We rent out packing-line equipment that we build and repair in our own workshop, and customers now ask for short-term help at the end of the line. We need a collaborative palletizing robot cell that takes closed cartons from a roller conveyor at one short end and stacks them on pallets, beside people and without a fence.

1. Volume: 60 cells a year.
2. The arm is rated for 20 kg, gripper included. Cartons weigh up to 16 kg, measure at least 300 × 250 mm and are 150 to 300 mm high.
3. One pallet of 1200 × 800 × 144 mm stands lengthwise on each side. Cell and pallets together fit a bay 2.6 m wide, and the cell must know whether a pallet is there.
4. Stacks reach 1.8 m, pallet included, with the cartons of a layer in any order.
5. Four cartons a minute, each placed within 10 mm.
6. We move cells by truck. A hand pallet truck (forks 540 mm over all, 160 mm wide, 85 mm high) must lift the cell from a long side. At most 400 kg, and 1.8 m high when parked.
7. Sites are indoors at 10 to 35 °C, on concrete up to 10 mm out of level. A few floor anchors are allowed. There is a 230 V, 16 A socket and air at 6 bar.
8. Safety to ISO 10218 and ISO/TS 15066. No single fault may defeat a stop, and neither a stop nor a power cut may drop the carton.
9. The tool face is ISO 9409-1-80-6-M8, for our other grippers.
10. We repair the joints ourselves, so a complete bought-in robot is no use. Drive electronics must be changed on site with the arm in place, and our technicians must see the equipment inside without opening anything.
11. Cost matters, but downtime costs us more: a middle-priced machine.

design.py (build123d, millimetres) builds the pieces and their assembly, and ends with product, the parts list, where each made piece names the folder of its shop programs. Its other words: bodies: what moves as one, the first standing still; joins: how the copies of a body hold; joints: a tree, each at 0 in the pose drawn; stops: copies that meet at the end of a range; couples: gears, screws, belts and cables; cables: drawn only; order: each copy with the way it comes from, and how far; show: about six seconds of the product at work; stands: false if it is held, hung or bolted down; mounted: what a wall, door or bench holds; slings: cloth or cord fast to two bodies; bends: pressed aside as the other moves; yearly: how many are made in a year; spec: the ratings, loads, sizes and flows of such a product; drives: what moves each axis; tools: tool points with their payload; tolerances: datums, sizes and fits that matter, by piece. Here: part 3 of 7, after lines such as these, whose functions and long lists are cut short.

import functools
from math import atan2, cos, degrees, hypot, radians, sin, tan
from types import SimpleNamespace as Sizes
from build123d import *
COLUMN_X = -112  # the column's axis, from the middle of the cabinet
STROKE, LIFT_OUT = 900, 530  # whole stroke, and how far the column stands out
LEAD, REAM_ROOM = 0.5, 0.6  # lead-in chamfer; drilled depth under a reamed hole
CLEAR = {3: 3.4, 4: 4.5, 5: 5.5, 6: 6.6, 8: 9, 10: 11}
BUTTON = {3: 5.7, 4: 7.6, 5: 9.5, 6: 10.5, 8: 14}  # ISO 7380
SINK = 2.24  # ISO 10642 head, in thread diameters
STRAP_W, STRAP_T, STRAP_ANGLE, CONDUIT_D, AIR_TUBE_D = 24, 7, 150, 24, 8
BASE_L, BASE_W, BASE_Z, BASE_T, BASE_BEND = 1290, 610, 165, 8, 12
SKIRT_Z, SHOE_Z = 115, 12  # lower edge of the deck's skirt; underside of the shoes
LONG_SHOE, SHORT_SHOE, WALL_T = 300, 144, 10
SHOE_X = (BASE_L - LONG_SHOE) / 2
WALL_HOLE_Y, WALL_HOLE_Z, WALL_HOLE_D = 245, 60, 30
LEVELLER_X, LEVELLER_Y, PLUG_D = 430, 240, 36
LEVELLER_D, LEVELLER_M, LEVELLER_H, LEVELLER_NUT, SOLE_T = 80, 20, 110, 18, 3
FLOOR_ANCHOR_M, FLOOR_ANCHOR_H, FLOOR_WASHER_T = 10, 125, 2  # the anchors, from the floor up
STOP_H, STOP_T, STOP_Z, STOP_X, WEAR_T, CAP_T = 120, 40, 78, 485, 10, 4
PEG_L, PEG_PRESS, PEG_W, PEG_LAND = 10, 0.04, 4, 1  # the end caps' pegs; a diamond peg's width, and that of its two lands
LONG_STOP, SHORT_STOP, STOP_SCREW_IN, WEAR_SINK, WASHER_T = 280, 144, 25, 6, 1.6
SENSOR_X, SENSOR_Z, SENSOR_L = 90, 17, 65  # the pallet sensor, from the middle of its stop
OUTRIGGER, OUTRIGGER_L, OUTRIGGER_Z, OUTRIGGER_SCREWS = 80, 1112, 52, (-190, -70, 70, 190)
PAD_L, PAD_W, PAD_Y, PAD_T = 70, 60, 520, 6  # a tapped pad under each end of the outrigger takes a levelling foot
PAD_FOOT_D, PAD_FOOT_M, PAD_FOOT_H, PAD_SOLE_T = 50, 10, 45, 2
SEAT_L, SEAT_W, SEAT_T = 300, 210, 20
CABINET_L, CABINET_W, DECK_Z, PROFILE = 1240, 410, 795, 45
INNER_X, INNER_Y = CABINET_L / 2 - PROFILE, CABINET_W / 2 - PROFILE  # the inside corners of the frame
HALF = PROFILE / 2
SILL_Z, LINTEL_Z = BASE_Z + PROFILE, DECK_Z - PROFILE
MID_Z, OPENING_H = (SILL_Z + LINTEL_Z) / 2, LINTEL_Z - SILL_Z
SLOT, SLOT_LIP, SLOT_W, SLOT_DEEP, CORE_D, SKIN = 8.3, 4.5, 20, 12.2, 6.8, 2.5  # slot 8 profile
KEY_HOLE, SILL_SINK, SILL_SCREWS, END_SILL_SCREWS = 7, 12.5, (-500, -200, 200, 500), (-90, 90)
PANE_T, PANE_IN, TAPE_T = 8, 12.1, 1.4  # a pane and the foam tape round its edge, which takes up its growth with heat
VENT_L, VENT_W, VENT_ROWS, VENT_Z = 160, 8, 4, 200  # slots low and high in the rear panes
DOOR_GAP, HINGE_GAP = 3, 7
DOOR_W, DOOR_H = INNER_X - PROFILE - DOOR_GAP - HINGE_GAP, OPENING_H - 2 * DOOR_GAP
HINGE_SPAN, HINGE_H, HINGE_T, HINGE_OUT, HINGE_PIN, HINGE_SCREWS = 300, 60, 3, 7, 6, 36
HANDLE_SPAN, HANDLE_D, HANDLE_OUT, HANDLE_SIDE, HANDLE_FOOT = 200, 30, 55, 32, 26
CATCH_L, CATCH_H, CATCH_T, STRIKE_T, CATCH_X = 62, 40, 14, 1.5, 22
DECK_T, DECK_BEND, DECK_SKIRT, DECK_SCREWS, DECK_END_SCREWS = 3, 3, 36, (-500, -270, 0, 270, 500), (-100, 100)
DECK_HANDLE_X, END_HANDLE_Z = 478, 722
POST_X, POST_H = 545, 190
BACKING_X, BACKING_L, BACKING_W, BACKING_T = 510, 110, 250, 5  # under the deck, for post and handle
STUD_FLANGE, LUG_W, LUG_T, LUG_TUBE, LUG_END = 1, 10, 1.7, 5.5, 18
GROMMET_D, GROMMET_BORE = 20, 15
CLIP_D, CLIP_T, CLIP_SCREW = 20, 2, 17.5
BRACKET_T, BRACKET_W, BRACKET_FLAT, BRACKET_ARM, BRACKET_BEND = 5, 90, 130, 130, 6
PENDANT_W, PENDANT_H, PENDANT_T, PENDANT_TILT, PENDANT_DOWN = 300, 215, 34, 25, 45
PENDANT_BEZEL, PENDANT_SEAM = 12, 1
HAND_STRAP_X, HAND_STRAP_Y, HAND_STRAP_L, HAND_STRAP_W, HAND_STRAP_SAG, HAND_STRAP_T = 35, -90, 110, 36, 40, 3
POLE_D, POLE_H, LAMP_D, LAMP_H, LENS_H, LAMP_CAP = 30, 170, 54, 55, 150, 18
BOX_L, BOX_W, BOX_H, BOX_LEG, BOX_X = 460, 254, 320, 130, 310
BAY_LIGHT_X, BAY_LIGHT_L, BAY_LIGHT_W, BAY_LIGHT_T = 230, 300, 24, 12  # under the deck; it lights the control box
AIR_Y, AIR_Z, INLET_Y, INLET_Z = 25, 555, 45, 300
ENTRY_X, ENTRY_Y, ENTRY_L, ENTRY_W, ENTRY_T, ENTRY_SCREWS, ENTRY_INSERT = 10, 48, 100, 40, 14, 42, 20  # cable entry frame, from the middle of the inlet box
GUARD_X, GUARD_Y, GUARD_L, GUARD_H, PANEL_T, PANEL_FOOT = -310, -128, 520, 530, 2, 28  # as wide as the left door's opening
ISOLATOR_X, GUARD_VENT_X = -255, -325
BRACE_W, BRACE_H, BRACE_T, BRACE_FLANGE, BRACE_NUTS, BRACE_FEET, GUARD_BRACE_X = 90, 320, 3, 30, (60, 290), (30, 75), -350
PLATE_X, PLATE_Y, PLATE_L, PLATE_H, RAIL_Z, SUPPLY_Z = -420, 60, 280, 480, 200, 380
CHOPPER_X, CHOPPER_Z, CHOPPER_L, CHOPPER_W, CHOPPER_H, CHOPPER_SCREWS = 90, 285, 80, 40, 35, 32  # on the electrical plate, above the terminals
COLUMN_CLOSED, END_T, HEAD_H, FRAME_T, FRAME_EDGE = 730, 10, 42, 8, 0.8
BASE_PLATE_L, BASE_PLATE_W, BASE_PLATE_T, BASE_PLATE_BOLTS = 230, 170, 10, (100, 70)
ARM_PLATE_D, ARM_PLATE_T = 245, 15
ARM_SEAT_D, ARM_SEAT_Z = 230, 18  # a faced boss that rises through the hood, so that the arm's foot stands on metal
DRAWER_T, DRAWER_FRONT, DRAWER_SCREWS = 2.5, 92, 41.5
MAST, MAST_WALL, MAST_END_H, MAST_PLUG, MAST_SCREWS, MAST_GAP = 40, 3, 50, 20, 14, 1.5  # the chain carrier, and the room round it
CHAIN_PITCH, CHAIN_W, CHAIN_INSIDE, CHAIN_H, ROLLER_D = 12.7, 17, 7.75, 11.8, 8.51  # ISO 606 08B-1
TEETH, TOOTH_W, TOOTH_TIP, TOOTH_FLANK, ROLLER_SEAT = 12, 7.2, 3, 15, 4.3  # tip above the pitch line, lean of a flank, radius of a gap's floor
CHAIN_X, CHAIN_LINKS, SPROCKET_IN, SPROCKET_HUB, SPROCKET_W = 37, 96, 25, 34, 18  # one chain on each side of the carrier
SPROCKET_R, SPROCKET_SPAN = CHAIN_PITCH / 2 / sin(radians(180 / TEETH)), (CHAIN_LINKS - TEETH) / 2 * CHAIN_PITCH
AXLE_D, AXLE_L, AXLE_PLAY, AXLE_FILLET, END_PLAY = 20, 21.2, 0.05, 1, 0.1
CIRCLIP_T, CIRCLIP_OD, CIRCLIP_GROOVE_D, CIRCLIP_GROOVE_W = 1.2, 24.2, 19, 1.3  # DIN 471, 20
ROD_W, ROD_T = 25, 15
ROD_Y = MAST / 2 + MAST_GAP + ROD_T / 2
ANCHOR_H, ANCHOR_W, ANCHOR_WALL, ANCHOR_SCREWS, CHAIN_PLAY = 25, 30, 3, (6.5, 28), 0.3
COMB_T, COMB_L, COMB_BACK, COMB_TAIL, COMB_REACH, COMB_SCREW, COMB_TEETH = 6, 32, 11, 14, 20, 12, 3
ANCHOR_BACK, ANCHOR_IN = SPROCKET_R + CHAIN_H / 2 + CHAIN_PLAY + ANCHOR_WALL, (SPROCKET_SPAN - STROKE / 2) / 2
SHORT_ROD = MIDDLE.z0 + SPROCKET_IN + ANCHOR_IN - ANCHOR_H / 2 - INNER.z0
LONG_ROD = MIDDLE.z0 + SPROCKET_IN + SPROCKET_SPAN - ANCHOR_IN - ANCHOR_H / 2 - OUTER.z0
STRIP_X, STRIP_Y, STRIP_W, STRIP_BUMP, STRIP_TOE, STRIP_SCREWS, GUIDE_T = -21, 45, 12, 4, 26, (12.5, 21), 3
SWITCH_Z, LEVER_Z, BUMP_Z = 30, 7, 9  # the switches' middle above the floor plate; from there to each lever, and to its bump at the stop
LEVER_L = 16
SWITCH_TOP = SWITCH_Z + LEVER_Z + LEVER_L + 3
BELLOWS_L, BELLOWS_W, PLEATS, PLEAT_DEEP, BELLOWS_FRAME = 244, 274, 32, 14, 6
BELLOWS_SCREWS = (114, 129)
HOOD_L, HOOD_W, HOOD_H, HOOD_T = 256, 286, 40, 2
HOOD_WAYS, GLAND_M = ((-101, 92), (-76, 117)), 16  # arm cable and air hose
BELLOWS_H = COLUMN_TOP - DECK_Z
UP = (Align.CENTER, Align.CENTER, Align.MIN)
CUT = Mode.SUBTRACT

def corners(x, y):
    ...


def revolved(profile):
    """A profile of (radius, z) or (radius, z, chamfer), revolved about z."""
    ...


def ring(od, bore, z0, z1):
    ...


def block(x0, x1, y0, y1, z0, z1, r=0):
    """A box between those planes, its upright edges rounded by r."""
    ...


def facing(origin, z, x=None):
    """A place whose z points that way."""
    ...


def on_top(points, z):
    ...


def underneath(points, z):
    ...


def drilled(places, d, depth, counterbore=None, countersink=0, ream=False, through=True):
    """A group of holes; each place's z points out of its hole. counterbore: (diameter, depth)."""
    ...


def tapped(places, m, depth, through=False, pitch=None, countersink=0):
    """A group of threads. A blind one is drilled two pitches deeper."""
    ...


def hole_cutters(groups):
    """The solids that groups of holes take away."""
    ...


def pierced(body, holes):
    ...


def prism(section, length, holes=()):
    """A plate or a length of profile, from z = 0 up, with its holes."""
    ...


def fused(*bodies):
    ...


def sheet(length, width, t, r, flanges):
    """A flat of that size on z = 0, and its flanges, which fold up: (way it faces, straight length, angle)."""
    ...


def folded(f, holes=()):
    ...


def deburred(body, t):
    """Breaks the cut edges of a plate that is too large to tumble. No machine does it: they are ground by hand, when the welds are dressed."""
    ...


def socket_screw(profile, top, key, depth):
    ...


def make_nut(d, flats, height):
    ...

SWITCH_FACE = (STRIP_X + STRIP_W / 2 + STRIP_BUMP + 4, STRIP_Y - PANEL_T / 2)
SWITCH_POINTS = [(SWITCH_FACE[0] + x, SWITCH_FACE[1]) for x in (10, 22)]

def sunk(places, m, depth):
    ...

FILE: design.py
def tooth_gap():
    """The seat of a roller at the origin, between two flanks that open toward x."""
    a = radians(TOOTH_FLANK)
    foot, top = (-ROLLER_SEAT * sin(a), ROLLER_SEAT * cos(a)), (ROLLER_D, ROLLER_SEAT / cos(a) + ROLLER_D * tan(a))
    with BuildSketch() as gap:
        with BuildLine():
            seat = ThreePointArc(foot, (-ROLLER_SEAT, 0), (foot[0], -foot[1]))
            Polyline(seat @ 1, (top[0], -top[1]), top, seat @ 0)
        make_face()
    return gap.sketch


TOOTH_GAP = tooth_gap()


def make_sprocket():
    """Its bush lies under the middle of the teeth"""
    bore, half = AXLE_D / 2, SPROCKET_W / 2
    with BuildPart() as wheel:
        with BuildSketch():
            Circle(SPROCKET_R + TOOTH_TIP)
            Circle(SPROCKET_HUB / 2, mode=CUT)
            add([Rot(0, 0, 360 * k / TEETH) * Pos(SPROCKET_R, 0) * TOOTH_GAP for k in range(TEETH)], mode=CUT)
        extrude(amount=TOOTH_W / 2, both=True)
        add(revolved([(bore, -half, AXLE_FILLET), (SPROCKET_HUB / 2, -half), (SPROCKET_HUB / 2, half), (bore, half, AXLE_FILLET)]))
    return wheel.part


def make_circlip():
    """DIN 471, with an eye on each side of its gap."""
    with BuildPart() as clip:
        with BuildSketch():
            Circle(CIRCLIP_OD / 2)
            with Locations((CIRCLIP_OD / 2 - 1, 3), (CIRCLIP_OD / 2 - 1, -3)):
                Circle(2)
                Circle(1, mode=CUT)
            Circle(CIRCLIP_GROOVE_D / 2, mode=CUT)
            Rectangle(CIRCLIP_OD, 2.4, align=(Align.MIN, Align.CENTER), mode=CUT)
        extrude(amount=CIRCLIP_T)
    return clip.part


def make_chain():
    """An endless chain, drawn as the band that its side plates sweep, with the groove in which teeth meet its rollers"""
    with BuildPart() as chain:
        for width, height, mode in ((CHAIN_W, CHAIN_H, Mode.ADD), (CHAIN_W, -CHAIN_H, CUT), (CHAIN_INSIDE, 2 * TOOTH_TIP + 0.1, CUT)):
            with BuildSketch():
                with Locations((SPROCKET_SPAN / 2, 0)):
                    SlotCenterToCenter(SPROCKET_SPAN, 2 * SPROCKET_R + height)
            extrude(amount=width / 2, both=True, mode=mode)
    return chain.part


ANCHOR_POINTS = [(k * ANCHOR_SCREWS[0], ANCHOR_SCREWS[1]) for k in (1, -1)]
COMB_SEATS = [facing((k * (CHAIN_X - COMB_T / 2), SPROCKET_R, 0), (k, 0, 0), (0, 1, 0)) for k in (1, -1)]  # x points out of the chain's loop
CHANNEL_FLOOR, ANCHOR_END = (COMB_T - CHAIN_W) / 2 - CHAIN_PLAY, (COMB_T + CHAIN_W) / 2  # from a comb's seat


def anchor_cuts():
    """About a comb's seat: the chain's channel, room for the comb's back, and the slot for its tail, each as x0, x1, half length, floor."""
    gap = CHAIN_H / 2 + CHAIN_PLAY
    return [(-gap, gap, ANCHOR_H, CHANNEL_FLOOR), (-COMB_BACK - 0.2, gap, ANCHOR_H, 0), (-ANCHOR_W, 0, COMB_TAIL / 2 + 0.1, 0)]


def anchor_holes():
    return [tapped([seat * Pos(-COMB_SCREW, 0) for seat in COMB_SEATS], 5, CHAIN_X - COMB_T / 2 - MAST / 2 - MAST_GAP, through=True), drilled(on_top(ANCHOR_POINTS, ANCHOR_H / 2), CLEAR[6], ANCHOR_H)]


def make_chain_anchor():
    """A yoke on a rod's end, astride the carrier. Each chain lies in a channel, whose outer wall keeps it on a comb's teeth"""
    end, fork, half = CHAIN_X + CHAIN_W / 2, MAST / 2 + MAST_GAP, ANCHOR_H / 2
    with BuildPart() as anchor:
        add(block(-end, end, ANCHOR_BACK - ANCHOR_W, ANCHOR_BACK, -half, half))
        add(block(-fork, fork, 0, fork, -half, half), mode=CUT)
        add([seat * block(x0, x1, -y, y, floor, ANCHOR_END) for seat in COMB_SEATS for x0, x1, y, floor in anchor_cuts()], mode=CUT)
        add(hole_cutters(anchor_holes()), mode=CUT)
    return anchor.part


def make_chain_comb():
    """A short rack with a sprocket's tapered teeth, which go straight in between the rollers; x = 0 is the pitch line"""
    with BuildPart() as comb:
        with BuildSketch():
            with Locations((TOOTH_TIP, 0)):
                Rectangle(COMB_BACK + TOOTH_TIP, COMB_L, align=(Align.MAX, Align.CENTER))
                Rectangle(COMB_REACH + TOOTH_TIP, COMB_TAIL, align=(Align.MAX, Align.CENTER))
            with GridLocations(0, CHAIN_PITCH, 1, COMB_TEETH + 1):
                add(TOOTH_GAP, mode=CUT)
            with Locations((-COMB_SCREW, 0)):
                Circle(CLEAR[5] / 2, mode=CUT)
        extrude(amount=COMB_T)
    return comb.part


def rod_holes(length, m):
    return [tapped(underneath([(0, 0)], 0), m, 2 * m + 2), tapped(on_top([(x, y - ROD_Y) for x, y in ANCHOR_POINTS], length), 6, 12)]


def rod(length, m):
    return pierced(block(-ROD_W / 2, ROD_W / 2, -ROD_T / 2, ROD_T / 2, 0, length), rod_holes(length, m))


def make_long_rod():
    return rod(LONG_ROD, 8)


def make_short_rod():
    return rod(SHORT_ROD, 6)


STRIP = sheet(END_T + SWITCH_Z + STROKE / 2 + BUMP_Z + 8, STRIP_W, PANEL_T, PANEL_T, [(180, STRIP_TOE - 2 * PANEL_T, 90)])
STRIP_FOOT = -STRIP.length / 2 - 2 * PANEL_T


def make_limit_strip():
    """A bump at each end trips a limit switch 5 before the stop, and keeps it tripped there"""
    with BuildPart() as strip:
        add(folded(STRIP, [drilled([facing((STRIP_FOOT, 0, z), (-1, 0, 0)) for z in STRIP_SCREWS], CLEAR[4], PANEL_T)]))
        with BuildSketch():
            with Locations(*[(STRIP_FOOT + END_T + SWITCH_Z + z, -STRIP_W / 2) for z in (-BUMP_Z, STROKE / 2 + BUMP_Z)]):
                Polygon((8, 0), (-8, 0), (-3, -STRIP_BUMP), (3, -STRIP_BUMP), align=None)
        extrude(amount=PANEL_T)
    return strip.part


def make_strip_guide():
    """Under the switches: it keeps the strip in front of their levers, and backs it against them"""
    with BuildPart() as guide:
        add(block(STRIP_X - STRIP_W / 2 - 5, SWITCH_FACE[0] + 28, SWITCH_FACE[1] - 7, SWITCH_FACE[1] + 7, 0, GUIDE_T, 2))
        add(block(STRIP_X - STRIP_W / 2 - 0.4, STRIP_X + STRIP_W / 2 + STRIP_BUMP + 0.5, STRIP_Y - PANEL_T - 0.5, STRIP_Y + 0.5, 0, GUIDE_T), mode=CUT)
        add(hole_cutters([drilled(on_top(SWITCH_POINTS, GUIDE_T), CLEAR[4], GUIDE_T)]), mode=CUT)
    return guide.part


def make_limit_switches():
    x, y = SWITCH_FACE
    body = fused(block(x, x + 28, y - 6, y + 6, GUIDE_T, GUIDE_T + 2), block(x, x + 5, y - 6, y + 6, GUIDE_T, SWITCH_TOP))
    return pierced(body, [drilled(on_top(SWITCH_POINTS, GUIDE_T + 2), CLEAR[4], 2)])


def make_switch_lever():
    """Its crest stands 2.3 into the path of the bumps."""
    line = [(0, LEVER_L + 2), (0, LEVER_L), (-6, 1), (-6, -1), (-4, -4)]
    with BuildPart() as lever:
        with BuildSketch(Plane.XZ):
            Polygon(*line, *[(x - 0.3, z) for x, z in line[::-1]], align=None)
        extrude(amount=2.5, both=True)
    return lever.part


def make_bellows():
    """Pleated fabric between two frames."""
    step = (BELLOWS_H - 2 * BELLOWS_FRAME) / (2 * PLEATS)
    with BuildPart() as bellows:
        for cloth, mode in ((0, Mode.ADD), (2, CUT)):
            for k in range(2 * PLEATS + 1):
                less = cloth + 2 * PLEAT_DEEP * (k % 2)
                with BuildSketch(Plane.XY.offset(BELLOWS_FRAME + k * step)):
                    Rectangle(BELLOWS_L - less, BELLOWS_W - less)
            loft(ruled=True, mode=mode)
    return bellows.part


def bellows_holes(posts):
    return [tapped(on_top(corners(*BELLOWS_SCREWS), BELLOWS_FRAME + posts), 5, BELLOWS_FRAME + posts, through=True)]

def make_bellows_frame(posts):
    """The upper frame has four posts that reach past the arm plate to the hood."""
    with BuildPart() as frame:
        with BuildSketch():
            Rectangle(BELLOWS_L, BELLOWS_W)
            Rectangle(BELLOWS_L - 2 * PLEAT_DEEP, BELLOWS_W - 2 * PLEAT_DEEP, mode=CUT)
        extrude(amount=BELLOWS_FRAME)
        with Locations(*corners(*BELLOWS_SCREWS)):
            Cylinder(5.5, BELLOWS_FRAME + posts, align=UP)
        add(hole_cutters(bellows_holes(posts)), mode=CUT)
    return frame.part


HOOD = sheet(HOOD_L - 4 * HOOD_T, HOOD_W - 4 * HOOD_T, HOOD_T, HOOD_T, [(way, HOOD_H - 2 * HOOD_T, 90) for way in (0, 180, 90, 270)])


def make_hood():
    """Drawn upside down. It lies round the arm plate's boss; the notch in its rear skirt passes the board drawer"""
    holes = [([(0, 0)], ARM_SEAT_D + 1), (corners(*BELLOWS_SCREWS), CLEAR[5]), (flipped(HOOD_WAYS), GLAND_M + 0.4)]
    with BuildPart() as hood:
        add(folded(HOOD, [drilled(on_top(points, HOOD_T), d, HOOD_T) for points, d in holes]))
        add(block(-DRAWER_FRONT / 2 - 3, DRAWER_FRONT / 2 + 3, -HOOD_W / 2, 0, HOOD_T + ARM_PLATE_T - 1, HOOD_H), mode=CUT)
    return hood.part


def make_hood_gland():
    bore = AIR_TUBE_D + 0.2
    return fused(ring(GLAND_M, bore, -7, 8), make_nut(bore, 19, 5.5), revolved([(bore / 2, 8), (10.5, 8), (10.5, 23, 4), (bore / 2, 23)]))


def make_grommet(panel):
    r, inside = GROMMET_D / 2, GROMMET_BORE / 2
    return revolved([(inside, 2, 0.3), (inside, -panel - 2, 0.3), (r + 2, -panel - 2, LEAD), (r + 2, -panel, LEAD), (r, -panel), (r, 0), (r + 2, 0, LEAD), (r + 2, 2, LEAD)])


# ================================================================ Welded base
BASE_FLAT = BASE_W - 2 * (BASE_T + BASE_BEND)
BASE_DECK = sheet(BASE_L, BASE_FLAT, BASE_T, BASE_BEND, [(way, BASE_Z - SKIRT_Z - BASE_T - BASE_BEND, 90) for way in (90, 270)])
SILL_POINTS = [(x, side * (INNER_Y + HALF)) for side in (-1, 1) for x in SILL_SCREWS] + [(side * (INNER_X + HALF), y) for side in (-1, 1) for y in END_SILL_SCREWS]
BOX_POINTS = [(BOX_X + x, y) for x, y in corners(BOX_L / 2 + 12, 80)]
PANEL_SCREW_IN = 17
GUARD_POINTS = [(GUARD_X + k * (GUARD_L / 2 - 30), GUARD_Y - PANEL_SCREW_IN) for k in (-1, 1)]
PLATE_POINTS = [(PLATE_X + k * (PLATE_L / 2 - 30), PLATE_Y + PANEL_T - PANEL_SCREW_IN) for k in (-1, 1)]
BRACE_HEELS = [(GUARD_BRACE_X, GUARD_Y), (PLATE_X, PLATE_Y + PANEL_T)]
BRACE_POINTS = [[(x + PANEL_SCREW_IN, y + back) for back in BRACE_FEET] for x, y in BRACE_HEELS]
PANEL_POINTS = GUARD_POINTS + BRACE_POINTS[0] + PLATE_POINTS + BRACE_POINTS[1]
SENSOR_WAYS = [(-545, -105), (-545, -65)]


def flipped(points):
    return [(x, -y) for x, y in points]


def base_deck_holes():
    return [tapped(underneath(flipped(SILL_POINTS + BOX_POINTS), 0), 8, BASE_T, through=True), tapped(underneath(flipped(PANEL_POINTS), 0), 5, BASE_T, through=True)]


def base_deck_ways():
    return [drilled(underneath(corners(LEVELLER_X, LEVELLER_Y), 0), PLUG_D, BASE_T), drilled(underneath(flipped(SENSOR_WAYS), 0), GROMMET_D, BASE_T)]


def make_base_deck():
    """Drawn upside down."""
    return pierced(deburred(folded(BASE_DECK), BASE_T), base_deck_holes() + base_deck_ways())


def shoe_sheet(length):
    return sheet(length, BASE_FLAT, BASE_T, BASE_BEND, [(way, SKIRT_Z - SHOE_Z - BASE_T - BASE_BEND, 90) for way in (90, 270)])


def shoe_sides(xs, z):
    return [facing((x, side * BASE_W / 2, z - SHOE_Z), (0, side, 0)) for side in (-1, 1) for x in xs]


def stop_screws(length):
    return [STOP_SCREW_IN - length / 2, length / 2 - STOP_SCREW_IN]


def shoe_holes(stop, shift=0):
    return [tapped(shoe_sides([x + shift for x in stop_screws(stop)], STOP_Z), 8, BASE_T, through=True)]


def long_shoe_holes():
    shift = STOP_X - SHOE_X
    return shoe_holes(LONG_STOP, shift) + [tapped(shoe_sides([shift + SENSOR_X], STOP_Z + SENSOR_Z), 18, BASE_T, through=True, pitch=1)]


def long_shoe_ways():
    return [drilled(underneath([(LEVELLER_X - SHOE_X, k * LEVELLER_Y) for k in (-1, 1)], 0), LEVELLER_M + 2, BASE_T)]


def make_long_shoe():
    return pierced(deburred(folded(shoe_sheet(LONG_SHOE)), BASE_T), long_shoe_holes() + long_shoe_ways())


def make_short_shoe():
    return pierced(deburred(folded(shoe_sheet(SHORT_SHOE)), BASE_T), shoe_holes(SHORT_STOP))


def wall_section():
    """Across the base, with y as the height above the floor."""
    with BuildSketch() as wall:
        with Locations((0, (BASE_Z + SHOE_Z) / 2)):
            RectangleRounded(BASE_W - 2 * BASE_T - 0.6, BASE_Z - SHOE_Z - 2 * BASE_T, BASE_BEND + 1)
        with Locations((WALL_HOLE_Y, WALL_HOLE_Z), (-WALL_HOLE_Y, WALL_HOLE_Z)):
            Circle(WALL_HOLE_D / 2, mode=CUT)
    return wall.sketch


def make_cross_wall():
    return deburred(prism(wall_section(), WALL_T), WALL_T)


def end_wall_holes():
    return [tapped(on_top([(y, OUTRIGGER_Z) for y in OUTRIGGER_SCREWS], WALL_T), 8, WALL_T, through=True, countersink=8 + 2 * LEAD)]


def make_end_wall():
    return pierced(make_cross_wall(), end_wall_holes())


def seat_holes():
    return [tapped(on_top(corners(*BASE_PLATE_BOLTS), SEAT_T), 10, SEAT_T, through=True)]


def make_column_seat():
    return pierced(block(-SEAT_L / 2, SEAT_L / 2, -SEAT_W / 2, SEAT_W / 2, 0, SEAT_T, 10), seat_holes())


# On its six rubber soles the cell resists 1290 N m of tilt, and the loaded arm at rest asks 690. A stop on the brakes at full speed,
# reach and height asks 1800, so a wedge anchor is drilled and driven down through each hollow foot, by way of the plugged holes in the deck.
# The far two, at 5 kN, add 4800 N m: three times the need in all.
def make_levelling_foot():
    """Hollow, on a vulcanised rubber sole, and turned by a key from above"""
    bore, stud, r = CLEAR[10] / 2, LEVELLER_M / 2, LEVELLER_D / 2
    return socket_screw([(bore, 0), (r - 1, 0), (r - 1, SOLE_T), (r, SOLE_T), (r, 7), (16, 9), (stud, 9), (stud, LEVELLER_H, 1), (bore, LEVELLER_H)], LEVELLER_H, 12, 10)


def make_floor_anchor():
    """Without the 75 mm that are wedged in the concrete"""
    r = FLOOR_ANCHOR_M / 2
    return revolved([(0, 0), (r, 0), (r, FLOOR_ANCHOR_H, 1), (0, FLOOR_ANCHOR_H)])


def make_hole_plug():
    r = PLUG_D / 2
    return revolved([(r - 2, -BASE_T - 3), (r - 1, -BASE_T - 3), (r + 0.4, -BASE_T - 0.1), (r, -BASE_T - 0.1), (r, 0), (r + 4, 0), (r + 3, 3), (r - 6, 5), (0, 5), (0, 2), (r - 2, 1)])


# ================================================================ Aluminium profiles
def slotted(outline, slots, cores, voids):
    """A profile's section. slots: (x, y, way into the metal); voids: outlines of the hollows."""
    half = [(-1, SLOT / 2), (SLOT_LIP, SLOT / 2), (SLOT_LIP, SLOT_W / 2), (8, SLOT_W / 2), (SLOT_DEEP, 6)]
    with BuildSketch() as section:
        add(outline)
        with Locations(*[Pos(x, y) * Rot(0, 0, way) for x, y, way in slots]):
            Polygon(*[(a, -b) for a, b in half], *half[::-1], align=None, mode=CUT)
        with Locations(*cores):
            Circle(CORE_D / 2, mode=CUT)
        for void in voids:
            Polygon(*void, align=None, mode=CUT)
    return section.sketch


def rounded(w, h, r):
    with BuildSketch() as outline:
        RectangleRounded(w, h, r)
    return outline.sketch


def side_voids(reach):
    """The hollows behind the two closed faces of a profile with a slot in each end."""
    half = [(reach - 16, 7), (reach - 10.5, 12.5), (reach - SKIN, 12.5), (reach - SKIN, HALF - SKIN)]
    void = half + [(-x, y) for x, y in half[::-1]]
    return [void, [(-x, -y) for x, y in void]]


def square_section():
    return slotted(rounded(PROFILE, PROFILE, 3), [(HALF, 0, 180), (-HALF, 0, 0)], [(0, 0)], side_voids(HALF))


WIDE_CORES = [(-HALF, 0), (HALF, 0)]


def wide_section():
    end = [(14.5, 7), (30, 7), (35.5, 12.5), (PROFILE - SKIN, 12.5), (PROFILE - SKIN, HALF - SKIN), (14.5, HALF - SKIN)]
    voids = [[(a * x, b * y) for x, y in end][::a * b] for a, b in corners(1, 1)] + [corners(12, HALF - SKIN)]
    return slotted(rounded(2 * PROFILE, PROFILE, 3), [(PROFILE, 0, 180), (-PROFILE, 0, 0)], WIDE_CORES, voids)


def quadrant(r):
    with BuildSketch() as outline:
        Circle(r)
        Rectangle(r, r, align=(Align.MIN, Align.MIN), mode=Mode.INTERSECT)
    return outline.sketch


def round_section():
    """A quarter round, with its square corner at the origin."""
    side = [(35, SKIN), (41.4, SKIN), (42.3, 3.5), (41.2, 10.4), (38.6, 17.8), (35, 24), (29.5, 24), (29.5, 14.5), (35, 9)]
    heel = [(SKIN, SKIN), (10, SKIN), (10, 9), (17, 16), (16, 17), (9, 10), (SKIN, 10)]
    return slotted(quadrant(PROFILE), [(HALF, 0, 90), (0, HALF, 0)], [(HALF, HALF)], [heel, side, [(y, x) for x, y in side[::-1]]])


STOP_CORES = [(0, -40), (0, 40)]


def stop_section():
    slots = [(side * STOP_T / 2, y, 90 + 90 * side) for side in (-1, 1) for _, y in STOP_CORES]
    end = [(16.5, 53), (16.5, 56.5), (-16.5, 56.5), (-16.5, 53), (-10, 53), (-4, 47), (4, 47), (10, 53)]
    middle = [(16.5, 8), (16.5, 27), (10, 27), (4, 33), (-4, 33), (-10, 27), (-16.5, 27), (-16.5, 8)]
    return slotted(rounded(STOP_T, STOP_H, 3), slots, STOP_CORES, [[(k * x, k * y) for x, y in void] for void in (end, middle) for k in (1, -1)])


OUTRIGGER_CORES = corners(OUTRIGGER / 4, OUTRIGGER / 4)


def outrigger_section():
    r, c = OUTRIGGER / 2, OUTRIGGER / 4
    slots = [slot for k in (-c, c) for slot in ((r, k, 180), (-r, k, 0), (k, r, 270), (k, -r, 90))]
    arm = [(13, -13), (24, -10), (30, -6.5), (36, -6.5), (36, 6.5), (30, 6.5), (24, 10)]
    cross = [(a * x - b * y, b * x + a * y) for a, b in ((1, 0), (0, 1), (-1, 0), (0, -1)) for x, y in arm]
    return slotted(rounded(OUTRIGGER, OUTRIGGER, 4), slots, OUTRIGGER_CORES, [cross])


def core_threads(cores, length, ends=(0, 1)):
    return tapped([p for end in ends for p in (on_top(cores, length) if end else underneath(cores, 0))], 8, 20, through=True)


def across_x(x, y, zs):
    """Places on a face of a profile that looks along x."""
    return [facing((x, y, z), (1 if x > 0 else -1, 0, 0)) for z in zs]


def across_y(x, y, zs):
    return [facing((x, y, z), (0, 1 if y > 0 else -1, 0)) for z in zs]


def slot_threads(places):
    """M5 from the floor of a slot into the core."""
    return tapped([p * Pos(0, 0, -SLOT_DEEP) for p in places], 5, HALF - SLOT_DEEP - 2, through=True)


def stop_rail_holes(length):
    middle = length / 2 - CAP_T
    holes = [drilled(across_x(STOP_T / 2, 0, [middle + x for x in stop_screws(length)]), CLEAR[8], STOP_T)]
    return holes + [drilled(across_x(STOP_T / 2, SENSOR_Z, [middle - SENSOR_X]), 25, STOP_T)] * (length == LONG_STOP)


def make_long_stop_rail():
    return prism(stop_section(), LONG_STOP - 2 * CAP_T, stop_rail_holes(LONG_STOP))


def make_short_stop_rail():
    return prism(stop_section(), SHORT_STOP - 2 * CAP_T, stop_rail_holes(SHORT_STOP))


def wear_plate_holes(length, sensor_x=0):
    holes = [drilled(on_top([(x, 0) for x in stop_screws(length)], WEAR_T), CLEAR[8], WEAR_T, counterbore=(17, WEAR_SINK))]
    return holes + [drilled(on_top([(sensor_x, SENSOR_Z)], WEAR_T), 20, WEAR_T)] * bool(sensor_x)


def make_long_wear_plate():
    return prism(rounded(LONG_STOP, STOP_H, 3), WEAR_T, wear_plate_holes(LONG_STOP))


def make_sensor_wear_plate():
    return prism(rounded(LONG_STOP, STOP_H, 3), WEAR_T, wear_plate_holes(LONG_STOP, -SENSOR_X))


def make_rear_sensor_wear_plate():
    with BuildPart() as plate:
        add(make_sensor_wear_plate())
        mirror(about=Plane.YZ, mode=Mode.REPLACE)
    return plate.part


def make_short_wear_plate():
    return prism(rounded(SHORT_STOP, STOP_H, 3), WEAR_T, wear_plate_holes(SHORT_STOP))


def make_pallet_sensor():
    """Screwed into the shoe until it lies just under the wear plate's face, and locked by its nut."""
    return revolved([(0, -SENSOR_L), (9, -SENSOR_L, 1), (9, 0, LEAD), (0, 0)])


def make_end_cap(w, h, cores):
    """One round peg locates it. The others are diamond pegs, which grip only across their line to it, so the cores' spacing may stray"""
    r, ((x0, y0), *others) = (CORE_D + PEG_PRESS) / 2, cores
    peg, flank = revolved([(0, -PEG_L), (r, -PEG_L, LEAD), (r, 0), (0, 0)]), [(PEG_LAND / 2, -r), (PEG_W / 2, 0), (PEG_LAND / 2, r)]
    with BuildPart() as diamond:
        add(peg)
        with BuildSketch():
            Polygon(*flank, *[(-x, -y) for x, y in flank], align=None)
        extrude(amount=-PEG_L, mode=Mode.INTERSECT)
    return fused(prism(rounded(w, h, 3), CAP_T), Pos(x0, y0) * peg, *[Pos(x, y) * Rot(0, 0, degrees(atan2(y - y0, x - x0))) * diamond.part for x, y in others])


PAD_POINTS = [(k * OUTRIGGER / 4, 0) for k in (-1, 1)]


def pad_holes():
    return [sunk(underneath(PAD_POINTS, 0), 5, PAD_T), tapped(underneath([(0, 0)], 0), PAD_FOOT_M, PAD_T, through=True)]


def make_outrigger_pad():
    return prism(rounded(PAD_L, PAD_W, 8), PAD_T, pad_holes())


def make_outrigger_foot():
    """On a vulcanised rubber sole; screwed down onto the floor by a key through the outrigger, once the base is level"""
    stud, r, top = PAD_FOOT_M / 2, PAD_FOOT_D / 2, PAD_SOLE_T + 3
    return socket_screw([(0, 0), (r - 1, 0), (r - 1, PAD_SOLE_T), (r, PAD_SOLE_T), (r, top, 1), (stud, top), (stud, PAD_FOOT_H, 1), (0, PAD_FOOT_H)], PAD_FOOT_H, 5, 6)


def outrigger_holes():
    """The section's y points down."""
    feet = drilled(across_y(0, OUTRIGGER / 2, [OUTRIGGER_L / 2 + k * PAD_Y for k in (-1, 1)]), CLEAR[PAD_FOOT_M], OUTRIGGER)
    pads = [p for x, _ in PAD_POINTS for p in across_y(x, OUTRIGGER / 2 - SLOT_DEEP, [OUTRIGGER_L / 2 + k * PAD_Y for k in (-1, 1)])]
    return [drilled(across_x(OUTRIGGER / 2, 0, [OUTRIGGER_L / 2 + y for y in OUTRIGGER_SCREWS]), CLEAR[8], OUTRIGGER), tapped(pads, 5, 6, through=True), feet]


def make_outrigger():
    return prism(outrigger_section(), OUTRIGGER_L, outrigger_holes())


# ================================================================ Cabinet frame, doors and panes
# Profiles meet by a button screw in the core of one, whose head sits in the slot of the other and is tightened through a key hole.
def sill_holes(half_length, screws, posts=()):
    holes = [core_threads([(0, 0)], 2 * half_length), drilled(across_x(HALF, 0, [half_length + x for x in screws]), CLEAR[8], PROFILE, counterbore=(20, SILL_SINK), countersink=18)]
    return holes + [drilled(across_x(HALF, 0, [half_length + x for x, _ in posts]), KEY_HOLE, PROFILE)] * bool(posts)


def make_long_sill():
    return prism(square_section(), 2 * INNER_X, sill_holes(INNER_X, SILL_SCREWS, WIDE_CORES))


def make_end_sill():
    return prism(square_section(), 2 * INNER_Y, sill_holes(INNER_Y, END_SILL_SCREWS))


HINGE_SCREW_ZS = [a * HINGE_SPAN / 2 + b * HINGE_SCREWS / 2 for a in (-1, 1) for b in (-1, 1)]


def corner_post_holes():
    """Both slots are tapped for hinges, so that one post serves every corner."""
    hinges = [MID_Z - BASE_Z + z for z in HINGE_SCREW_ZS]
    return [core_threads([(HALF, HALF)], LINTEL_Z - BASE_Z, [1]), drilled(across_x(0, HALF, [HALF]) + across_y(HALF, 0, [HALF]), KEY_HOLE, PROFILE),
            slot_threads(across_x(0, HALF, hinges) + across_y(HALF, 0, hinges))]


def make_corner_post():
    return prism(round_section(), LINTEL_Z - BASE_Z, corner_post_holes())


CATCH_SCREW_ZS = (-12, 12)


def centre_post_holes():
    catches = [p for x in (-CATCH_X, CATCH_X) for p in across_y(x, HALF, [OPENING_H / 2 + z for z in CATCH_SCREW_ZS])]
    return [core_threads(WIDE_CORES, OPENING_H), drilled(catches, 6, SKIN, countersink=6.9)]


def make_rivet_nut():
    """Without the collar that setting folds up behind the wall"""
    return revolved([(2.35, 0), (3.45, 0), (3, -0.45), (3, -10.5), (2, -10.5), (2, -5.5), (2.35, -5.5)])


def make_centre_post():
    return prism(wide_section(), OPENING_H, centre_post_holes())


def top_rail_holes(half_length, screws, posts=()):
    """The section's x points out of the cabinet, its y up."""
    holes = [core_threads([(HALF, HALF)], 2 * half_length), slot_threads(across_x(0, HALF, [half_length + x for x in screws]))]
    return holes + [drilled(across_y(HALF, 0, [half_length + x for x, _ in posts]), KEY_HOLE, PROFILE)] * bool(posts)


def make_long_top_rail():
    return prism(round_section(), 2 * INNER_X, top_rail_holes(INNER_X, DECK_SCREWS, WIDE_CORES))


def make_end_top_rail():
    return prism(round_section(), 2 * INNER_Y, top_rail_holes(INNER_Y, DECK_END_SCREWS))


CORNER_WALL, CORNER_PEG = 4.5, (12, 12)
CORNER_SCREWS = [facing((HALF, HALF, CORNER_WALL), (0, 0, 1)), facing((CORNER_WALL, HALF, HALF), (1, 0, 0)), facing((HALF, CORNER_WALL, HALF), (0, 1, 0))]


def octant(r):
    with BuildPart() as body:
        revolve(Plane.XZ * quadrant(r), Axis.Z, 90)
    return body.part


def make_corner_connector():
    with BuildPart() as corner:
        add(octant(PROFILE - 2.2))
        add(block(CORNER_WALL, PROFILE, CORNER_WALL, PROFILE, CORNER_WALL, PROFILE), mode=CUT)
        add(hole_cutters([drilled(CORNER_SCREWS, CLEAR[8], CORNER_WALL), drilled(on_top([CORNER_PEG], CORNER_WALL), 5, CORNER_WALL)]), mode=CUT)
    return corner.part


def make_corner_cap():
    with BuildPart() as cap:
        add(octant(PROFILE))
        add(octant(PROFILE - 2), mode=CUT)
        add(Pos(*CORNER_PEG) * ring(5.04, 0, 0.3, PROFILE - 4.5))
    return cap.part


def stile_holes(hinged):
    """The section's x points away from the pane."""
    keys = drilled(across_x(HALF, 0, [HALF, DOOR_H - HALF]), KEY_HOLE, PROFILE)
    if hinged:
        return [keys, slot_threads(across_x(HALF, 0, [DOOR_H / 2 + z for z in HINGE_SCREW_ZS]))]
    feet = [(DOOR_H + k * HANDLE_SPAN) / 2 for k in (-1, 1)]  # the handle's screws pass the back and the web, and bear on the front wall
    return [keys, drilled(across_y(0, HALF, feet), BUTTON[8] + 1, HALF + 8), drilled(across_y(0, -HALF, feet), CLEAR[8], SKIN)]


def make_hinge_stile():
    return prism(square_section(), DOOR_H, stile_holes(True))


def make_lock_stile():
    return prism(square_section(), DOOR_H, stile_holes(False))


DOOR_RAIL_L = DOOR_W - 2 * PROFILE


def make_door_rail():
    return prism(square_section(), DOOR_RAIL_L, [core_threads([(0, 0)], DOOR_RAIL_L)])


DOOR_OPENING, SIDE_OPENING, END_OPENING = (DOOR_RAIL_L, DOOR_H - 2 * PROFILE), (INNER_X - PROFILE, OPENING_H), (2 * INNER_Y, OPENING_H)


def pane_section(width, height, tape=TAPE_T):
    """For an opening of that size; the corners are cut back where the slots meet."""
    with BuildSketch() as outline:
        Rectangle(width + 2 * (PANE_IN - tape), height + 2 * (PANE_IN - tape))
        chamfer(outline.vertices(), 2 * PANE_IN + 0.3 - 0.6 * tape)
    return outline.sketch


def make_pane_tape(opening):
    """As squeezed in the slots."""
    with BuildSketch() as tape:
        add(pane_section(*opening, tape=0))
        add(pane_section(*opening), mode=CUT)
    return prism(tape.sketch, PANE_T)


def make_door_pane():
    return prism(pane_section(*DOOR_OPENING), PANE_T)


def vents():
    with BuildSketch() as slots:
        with GridLocations(VENT_L + 40, 2 * VENT_Z, 2, 2):
            with GridLocations(0, 2.5 * VENT_W, 1, VENT_ROWS):
                SlotOverall(VENT_L, VENT_W)
    return slots.sketch


def make_side_pane():
    with BuildPart() as pane:
        add(prism(pane_section(*SIDE_OPENING), PANE_T))
        extrude(vents(), amount=PANE_T, mode=CUT)
    return pane.part


def make_end_pane():
    return prism(pane_section(*END_OPENING), PANE_T)


END_HANDLE_POINTS = [(k * HANDLE_SPAN / 2, END_HANDLE_Z - MID_Z) for k in (-1, 1)]
AIR_POINTS = [(AIR_Y + k * 16, AIR_Z - MID_Z) for k in (-1, 1)]
INLET_POINTS = [(INLET_Y + x, INLET_Z - MID_Z + z) for x, z in corners(78, 66)]
ENTRY_POINTS = [(INLET_Y + ENTRY_X + k * ENTRY_SCREWS, INLET_Z - MID_Z + ENTRY_Y) for k in (-1, 1)]
ENTRY_WAYS = [(k * (ENTRY_INSERT + 3), 0) for k in (-1, 0, 1)]
INLET_PLUGS = [(-58, -30, 46, 55), (0, 5, 36, 45), (38, -42, 22, 35), (50, 5, 22, 30)]  # mains, conveyor signals, air, pendant: x, y, diameter, length


def service_pane_holes():
    plugs = [drilled(on_top([(INLET_Y + x, INLET_Z - MID_Z + y)], PANE_T), d + 2, PANE_T) for x, y, d, _ in INLET_PLUGS]
    ways = drilled(on_top([(INLET_Y + ENTRY_X + x, INLET_Z - MID_Z + ENTRY_Y) for x, _ in ENTRY_WAYS], PANE_T), ENTRY_INSERT - 4, PANE_T)
    return [drilled(on_top(END_HANDLE_POINTS, PANE_T), CLEAR[8], PANE_T), drilled(on_top(AIR_POINTS + INLET_POINTS + ENTRY_POINTS, PANE_T), CLEAR[5], PANE_T), *plugs, ways]


def make_service_pane():
    return prism(pane_section(*END_OPENING), PANE_T, service_pane_holes())


def leaf_screws(side):
    return [facing((side * (HINGE_GAP / 2 - HINGE_T), HINGE_OUT + HALF, k * HINGE_SCREWS / 2), (-side, 0, 0)) for k in (-1, 1)]


def make_hinge_leaf(side):
    """A leaf in the door's gap: side 1 on the post, with the outer knuckles; side -1 on the door, with the middle one."""
    x0, x1 = sorted((side * HINGE_GAP / 2, side * (HINGE_GAP / 2 - HINGE_T)))
    gaps = [(-HINGE_H / 4, HINGE_H / 4)] if side > 0 else [(-HINGE_H / 2, 0.1 - HINGE_H / 4), (HINGE_H / 4 - 0.1, HINGE_H / 2)]
    with BuildPart() as leaf:
        add(block(x0, x1, 0, HINGE_OUT + HALF + 12, -HINGE_H / 2, HINGE_H / 2))
        Cylinder(HINGE_PIN, HINGE_H)
        add([ring(2 * HINGE_PIN + 0.6, 0, *gap) for gap in gaps], mode=CUT)
        Cylinder(HINGE_PIN / 2 + (0 if side > 0 else 0.05), HINGE_H, mode=CUT)
        add(hole_cutters([drilled(leaf_screws(side), CLEAR[5], HINGE_T, countersink=SINK * 5)]), mode=CUT)
    return leaf.part


def make_hinge_pin():
    return revolved([(0, -HINGE_H / 2), (HINGE_PIN / 2 + 0.01, -HINGE_H / 2, LEAD), (HINGE_PIN / 2 + 0.01, HINGE_H / 2), (5, HINGE_H / 2), (5, HINGE_H / 2 + 2, LEAD), (0, HINGE_H / 2 + 2)])


def handle_foot_holes():
    return [tapped(underneath([(0, 0)], 0), 8, 19)]


def make_handle_foot():
    """It stands on z = 0 and leans toward x; the bar runs along y."""
    with BuildPart() as foot:
        with BuildSketch(Plane.XZ):
            with BuildLine():
                Polyline((HANDLE_SIDE - 8, HANDLE_OUT + 15), (-4, HANDLE_OUT - 8), (-15, 20), (-15, 0), (15, 0), (16, 22), (HANDLE_SIDE + 9, HANDLE_OUT - 14), close=True)
            make_face()
            with Locations((HANDLE_SIDE, HANDLE_OUT)):
                Circle(HANDLE_D / 2 + 2.5)
        extrude(amount=HANDLE_FOOT / 2, both=True)
        add(hole_cutters(handle_foot_holes()), mode=CUT)
    return foot.part


def make_handle_bar():
    return ring(HANDLE_D, HANDLE_D - 4, (HANDLE_FOOT - HANDLE_SPAN) / 2, (HANDLE_SPAN - HANDLE_FOOT) / 2)


def make_door_catch():
    """Screwed to the centre post at the origin; its magnet reaches along x behind the door."""
    body = fused(block(-10, 20, -CATCH_H / 2, CATCH_H / 2, 0, CATCH_T, 2), block(0, CATCH_L - 10, -CATCH_H / 2, CATCH_H / 2, STRIKE_T, CATCH_T, 2))
    return pierced(body, [drilled(on_top([(0, y) for y in CATCH_SCREW_ZS], CATCH_T), CLEAR[4], CATCH_T)])


def make_strike_plate():
    return block(30, CATCH_L - 6, -CATCH_H / 2, CATCH_H / 2, 0, STRIKE_T, 2)


DECK_EDGE = DECK_T + DECK_BEND
DECK = sheet(2 * (INNER_X - DECK_EDGE), 2 * (INNER_Y - DECK_EDGE), DECK_T, DECK_BEND, [(way, DECK_SKIRT - DECK_EDGE, 90) for way in (0, 180, 90, 270)])
DECK_SCREW_PLACES = ([facing((x, k * (INNER_Y - DECK_T), HALF), (0, -k, 0)) for k in (-1, 1) for x in DECK_SCREWS]
                     + [facing((k * (INNER_X - DECK_T), y, HALF), (-k, 0, 0)) for k in (-1, 1) for y in DECK_END_SCREWS])
PENDANT_POST_POINTS = [(POST_X, y) for y, _ in WIDE_CORES]
DECK_HANDLE_POINTS = [(DECK_HANDLE_X, k * HANDLE_SPAN / 2) for k in (-1, 1)]


def make_deck():
    """Drawn upside down."""
    holes = [drilled(DECK_SCREW_PLACES, CLEAR[5], DECK_T), drilled(underneath(PENDANT_POST_POINTS + DECK_HANDLE_POINTS, 0), CLEAR[8], DECK_T),
             drilled(underneath([(POST_X, 0)], 0), GROMMET_D, DECK_T), drilled(underneath([(COLUMN_X + x, y) for x, y in corners(*BELLOWS_SCREWS)], 0), CLEAR[5], DECK_T)]
    with BuildPart() as deck:
        add(folded(DECK, holes))
        extrude(Pos(COLUMN_X, 0) * rounded(BELLOWS_L - 2 * PLEAT_DEEP, BELLOWS_W - 2 * PLEAT_DEEP, 8), amount=DECK_T, mode=CUT)
    return deck.part


# ================================================================ Pendant, lamp and controls
def make_backing_plate():
    holes = [(PENDANT_POST_POINTS + DECK_HANDLE_POINTS, CLEAR[8]), ([(POST_X, 0)], GROMMET_D)]
    return prism(rounded(BACKING_L, BACKING_W, 10), BACKING_T, [drilled(underneath([(x - BACKING_X, y) for x, y in points], 0), d, BACKING_T) for points, d in holes])


def make_pendant_post():
    return prism(wide_section(), POST_H, [core_threads(WIDE_CORES, POST_H)])


BRACKET = sheet(BRACKET_FLAT, BRACKET_W, BRACKET_T, BRACKET_BEND, [(0, BRACKET_ARM, PENDANT_TILT)])
BRACKET_POST = HALF - BRACKET_FLAT / 2
# The middle of the pendant's back, on the outside of the bracket's arm: x down the slope, z out through the screen
PENDANT_SEAT = (Pos(BRACKET_FLAT / 2, 0, BRACKET_T + BRACKET_BEND) * Rot(0, -PENDANT_TILT, 0) * Pos(PENDANT_DOWN, 0, -BRACKET_T - BRACKET_BEND) * Rot(180, 0, 0))
PENDANT_POINTS = [(30 + x, y) for x, y in corners(37.5, 30)]


def bracket_holes():
    return [tapped(underneath([(BRACKET_POST, 0)], 0), 16, BRACKET_T, through=True, pitch=1.5)]


def make_pendant_bracket():
    """Drawn upside down."""
    return folded(BRACKET, bracket_holes() + [drilled(underneath([(BRACKET_POST, y) for y, _ in WIDE_CORES], 0), CLEAR[8], BRACKET_T),
                                              drilled([PENDANT_SEAT * p for p in on_top(PENDANT_POINTS, 0)], CLEAR[5], BRACKET_T)])


SCREEN = (-PENDANT_H / 2 + 42, PENDANT_H / 2 - 13, 18 - PENDANT_W / 2, PENDANT_W / 2 - 18)
STOP_BUTTON = (21 - PENDANT_H / 2, -45)


def pendant_holes():
    return [tapped(underneath(PENDANT_POINTS, 0), 5, 12)]


def make_pendant():
    with BuildPart() as case:
        extrude(rounded(PENDANT_H, PENDANT_W, 20), amount=PENDANT_T)
        chamfer(case.faces().sort_by(Axis.Z)[0].edges(), 14)
        fillet(case.faces().sort_by(Axis.Z)[-1].edges(), 4)
        with BuildSketch(Plane.XY.offset(PENDANT_T - PENDANT_BEZEL)):  # the seam between bezel and back shell
            Rectangle(PENDANT_H + 2, PENDANT_W + 2)
            RectangleRounded(PENDANT_H - 2 * PENDANT_SEAM, PENDANT_W - 2 * PENDANT_SEAM, 20 - PENDANT_SEAM, mode=CUT)
        extrude(amount=-PENDANT_SEAM, mode=CUT)
        add(block(*SCREEN, PENDANT_T - 2, PENDANT_T, 4), mode=CUT)
        add(Pos(STOP_BUTTON[0], 20) * ring(16, 0, PENDANT_T, PENDANT_T + 2))  # power button
        add(facing((PENDANT_H / 2 - 14, 40, 12), (1, 0, 0)) * ring(14, 0, 0, 20))  # cable sleeve
        add(hole_cutters(pendant_holes()), mode=CUT)
    return case.part


def make_hand_strap():
    """It hangs in a bow from the pendant's back."""
    with BuildPart() as strap:
        with BuildSketch(Plane.XZ):
            Ellipse(HAND_STRAP_L / 2, HAND_STRAP_SAG)
            Ellipse(HAND_STRAP_L / 2 - HAND_STRAP_T, HAND_STRAP_SAG - HAND_STRAP_T, mode=CUT)
        extrude(amount=HAND_STRAP_W / 2, both=True)
        split(bisect_by=Plane.XY, keep=Keep.BOTTOM)
    return strap.part


def make_pendant_screen():
    return block(*[edge + room for edge, room in zip(SCREEN, (1.5, -1.5) * 2)], PENDANT_T - 2, PENDANT_T - 0.5, 3)


def make_stop_button():
    return revolved([(0, 0), (13, 0), (13, 8), (9, 8), (9, 16), (17, 18), (17, 30, 4), (0, 30)])


def make_lamp_pole():
    return revolved([(5, -14), (8, -14, 1), (8, 0), (POLE_D / 2, 0), (POLE_D / 2, POLE_H - 25), (LAMP_D / 2 - 3, POLE_H), (5, POLE_H)])


def make_lamp_body():
    return revolved([(0, -10), (5, -10, 1), (5, 0), (LAMP_D / 2, 0, 2), (LAMP_D / 2, LAMP_H), (0, LAMP_H)])


def make_lamp_lens():
    """Shaped like a bottle."""
    with BuildPart() as lens:
        with BuildSketch(Plane.XZ):
            with BuildLine():
                shoulder = Spline((30, 65), (17, 100), (13, LENS_H), tangents=((0, 1), (0, 1)))
                Polyline(shoulder @ 1, (0, LENS_H), (0, 0), (LAMP_D / 2, 0), (30, 5), shoulder @ 0)
            make_face()
        revolve(axis=Axis.Z)
    return lens.part


def make_lamp_cap():
    return revolved([(0, 0), (15, 0), (15, LAMP_CAP, 3), (0, LAMP_CAP)])

def make_control_box():
    """A steel case on two legs, with its door, lock, rating plate and carrying handle."""
    x, y, top = BOX_L / 2, BOX_W / 2, BOX_LEG + BOX_H
    with BuildPart() as box:
        add(block(-x, x, 20 - y, y, BOX_LEG, top, 5))
        add([block(4 - x, x - 4, 17 - y, 20 - y, BOX_LEG + 4, top - 4), block(-x, x, -y, 17 - y, BOX_LEG, top, 5)])
        add([block(-100, 35, -y - 1, -y, top - 150, top - 90), facing((-135, -y, top - 95), (0, -1, 0)) * ring(20, 0, 0, 4)])
        add([block(-70, 70, -10, 10, top + 26, top + 38, 4), block(-70, -55, -10, 10, top, top + 30, 4), block(55, 70, -10, 10, top, top + 30, 4)])
        for k in (-1, 1):
            add([block(*sorted((k * (x - 95), k * (x + 24))), -100, 100, 0, 4), block(*sorted((k * (x - 95), k * (x - 65))), -100, 100, 4, BOX_LEG)])
        add(hole_cutters([drilled(on_top([(a - BOX_X, b) for a, b in BOX_POINTS], 4), CLEAR[8], 4)]), mode=CUT)
    return box.part


def make_bay_light():
    """An LED bar with a rounded diffuser."""
    with BuildPart() as light:
        Box(BAY_LIGHT_L, BAY_LIGHT_W, BAY_LIGHT_T, align=UP)
        fillet(light.edges().filter_by(Axis.X).group_by(Axis.Z)[-1], 8)
    return light.part


def standing_sheet(length, height):
    """An upright panel with a foot toward the doors; its own y points up, and z = 0 is its back."""
    return sheet(length, height - 2 * PANEL_T, PANEL_T, PANEL_T, [(270, PANEL_FOOT - 2 * PANEL_T, 90)])


def panel_point(height, x, z):
    return x, z - height / 2 - PANEL_T


def panel_holes(length, height, brace_x):
    feet = [facing((*panel_point(height, k * (length / 2 - 30), 0), PANEL_SCREW_IN), (0, -1, 0)) for k in (-1, 1)]
    brace = underneath([panel_point(height, brace_x + PANEL_SCREW_IN, z) for z in BRACE_NUTS], 0)
    return [drilled(feet, CLEAR[5], PANEL_T), drilled(brace, CLEAR[4], PANEL_T)]


GUARD, ELECTRICAL_PLATE = standing_sheet(GUARD_L, GUARD_H), standing_sheet(PLATE_L, PLATE_H)
ISOLATOR_POINT = panel_point(GUARD_H, ISOLATOR_X - GUARD_X, 485)
SUPPLY_POINTS = [panel_point(PLATE_H, x, SUPPLY_Z + z) for x, z in corners(75, 25)]
CHOPPER_POINTS = [panel_point(PLATE_H, CHOPPER_X + k * CHOPPER_SCREWS, CHOPPER_Z) for k in (-1, 1)]
RAIL_POINTS = [panel_point(PLATE_H, x, RAIL_Z) for x in (-122, 122)]
CLINCH_D = 5.4  # shank of a self-clinching nut M4


def make_guard():
    with BuildPart() as guard:
        add(folded(GUARD, [*panel_holes(GUARD_L, GUARD_H, GUARD_BRACE_X - GUARD_X), drilled(underneath([ISOLATOR_POINT], 0), 22.5, PANEL_T)]))
        with BuildSketch():  # vent
            with Locations(panel_point(GUARD_H, GUARD_VENT_X - GUARD_X, 395)):
                with GridLocations(0, 9, 1, 9):
                    SlotOverall(92, 5)
        extrude(amount=PANEL_T, mode=CUT)
    return guard.part


def make_electrical_plate():
    return folded(ELECTRICAL_PLATE, [*panel_holes(PLATE_L, PLATE_H, 0), drilled(underneath(RAIL_POINTS, 0), CLINCH_D, PANEL_T),
                                     drilled(underneath(SUPPLY_POINTS + CHOPPER_POINTS, 0), CLEAR[4], PANEL_T)])


BRACE = sheet(BRACE_W - 2 * BRACE_T, BRACE_H - 2 * BRACE_T, BRACE_T, BRACE_T, [(way, BRACE_FLANGE - 2 * BRACE_T, 90) for way in (180, 270)])
BRACE_HEEL = Pos(-BRACE_W / 2 - BRACE_T, -BRACE_H / 2 - BRACE_T)  # where the panel's back meets the base
BRACE_NUT_PLACES = [BRACE_HEEL * facing((BRACE_T, z, PANEL_SCREW_IN), (1, 0, 0)) for z in BRACE_NUTS]


def make_panel_brace():
    """A web behind the guard, and another behind the electrical plate"""
    feet = [BRACE_HEEL * facing((y, 0, PANEL_SCREW_IN), (0, -1, 0)) for y in BRACE_FEET]
    return folded(BRACE, [drilled(BRACE_NUT_PLACES, CLINCH_D, BRACE_T), drilled(feet, CLEAR[5], BRACE_T)])


def make_clinch_nut():
    return fused(ring(7.9, 4, 0, 2), ring(CLINCH_D, 4, -0.9, 0))


def make_earth_stud():
    return revolved([(0, 0), (4.5, 0), (4.5, STUD_FLANGE), (3, STUD_FLANGE), (3, 12, LEAD), (0, 12)])


def make_earth_lug():
    """The wire leaves along x."""
    r, tube = LUG_W / 2, LUG_TUBE / 2
    with BuildPart() as lug:
        add([ring(LUG_W, 0, 0, LUG_T), block(0, r + 0.1, -r, r, 0, LUG_T)])
        for x, w, h, corner in ((r, LUG_W, LUG_T, 0.34), (LUG_W, LUG_TUBE, LUG_TUBE, tube - 0.02)):
            with BuildSketch(Plane.YZ.offset(x)):
                with Locations((0, h / 2)):
                    RectangleRounded(w, h, corner)
        loft()
        add(facing((0, 0, tube), (1, 0, 0)) * ring(LUG_TUBE, 3.8, LUG_W, LUG_END))
        add([ring(6.4, 0, 0, LUG_T), Pos(LUG_W + 1.3, 0) * ring(1.6, 0, tube, LUG_TUBE + 1)], mode=CUT)
    return lug.part


def make_cable_clip():
    """A P-clip with its screw at the origin; the bundle runs along x below it."""
    r = CLIP_D / 2 + 2.8
    legs = pierced(block(-7.5, 7.5, -CLIP_SCREW, 7.5, 0, CLIP_T), [drilled([Pos(0, 0, CLIP_T)], CLEAR[5], CLIP_T)])
    return fused(legs, facing((0, -CLIP_SCREW, r + 0.2), (1, 0, 0)) * ring(2 * r, CLIP_D, -8.7, 8.7))
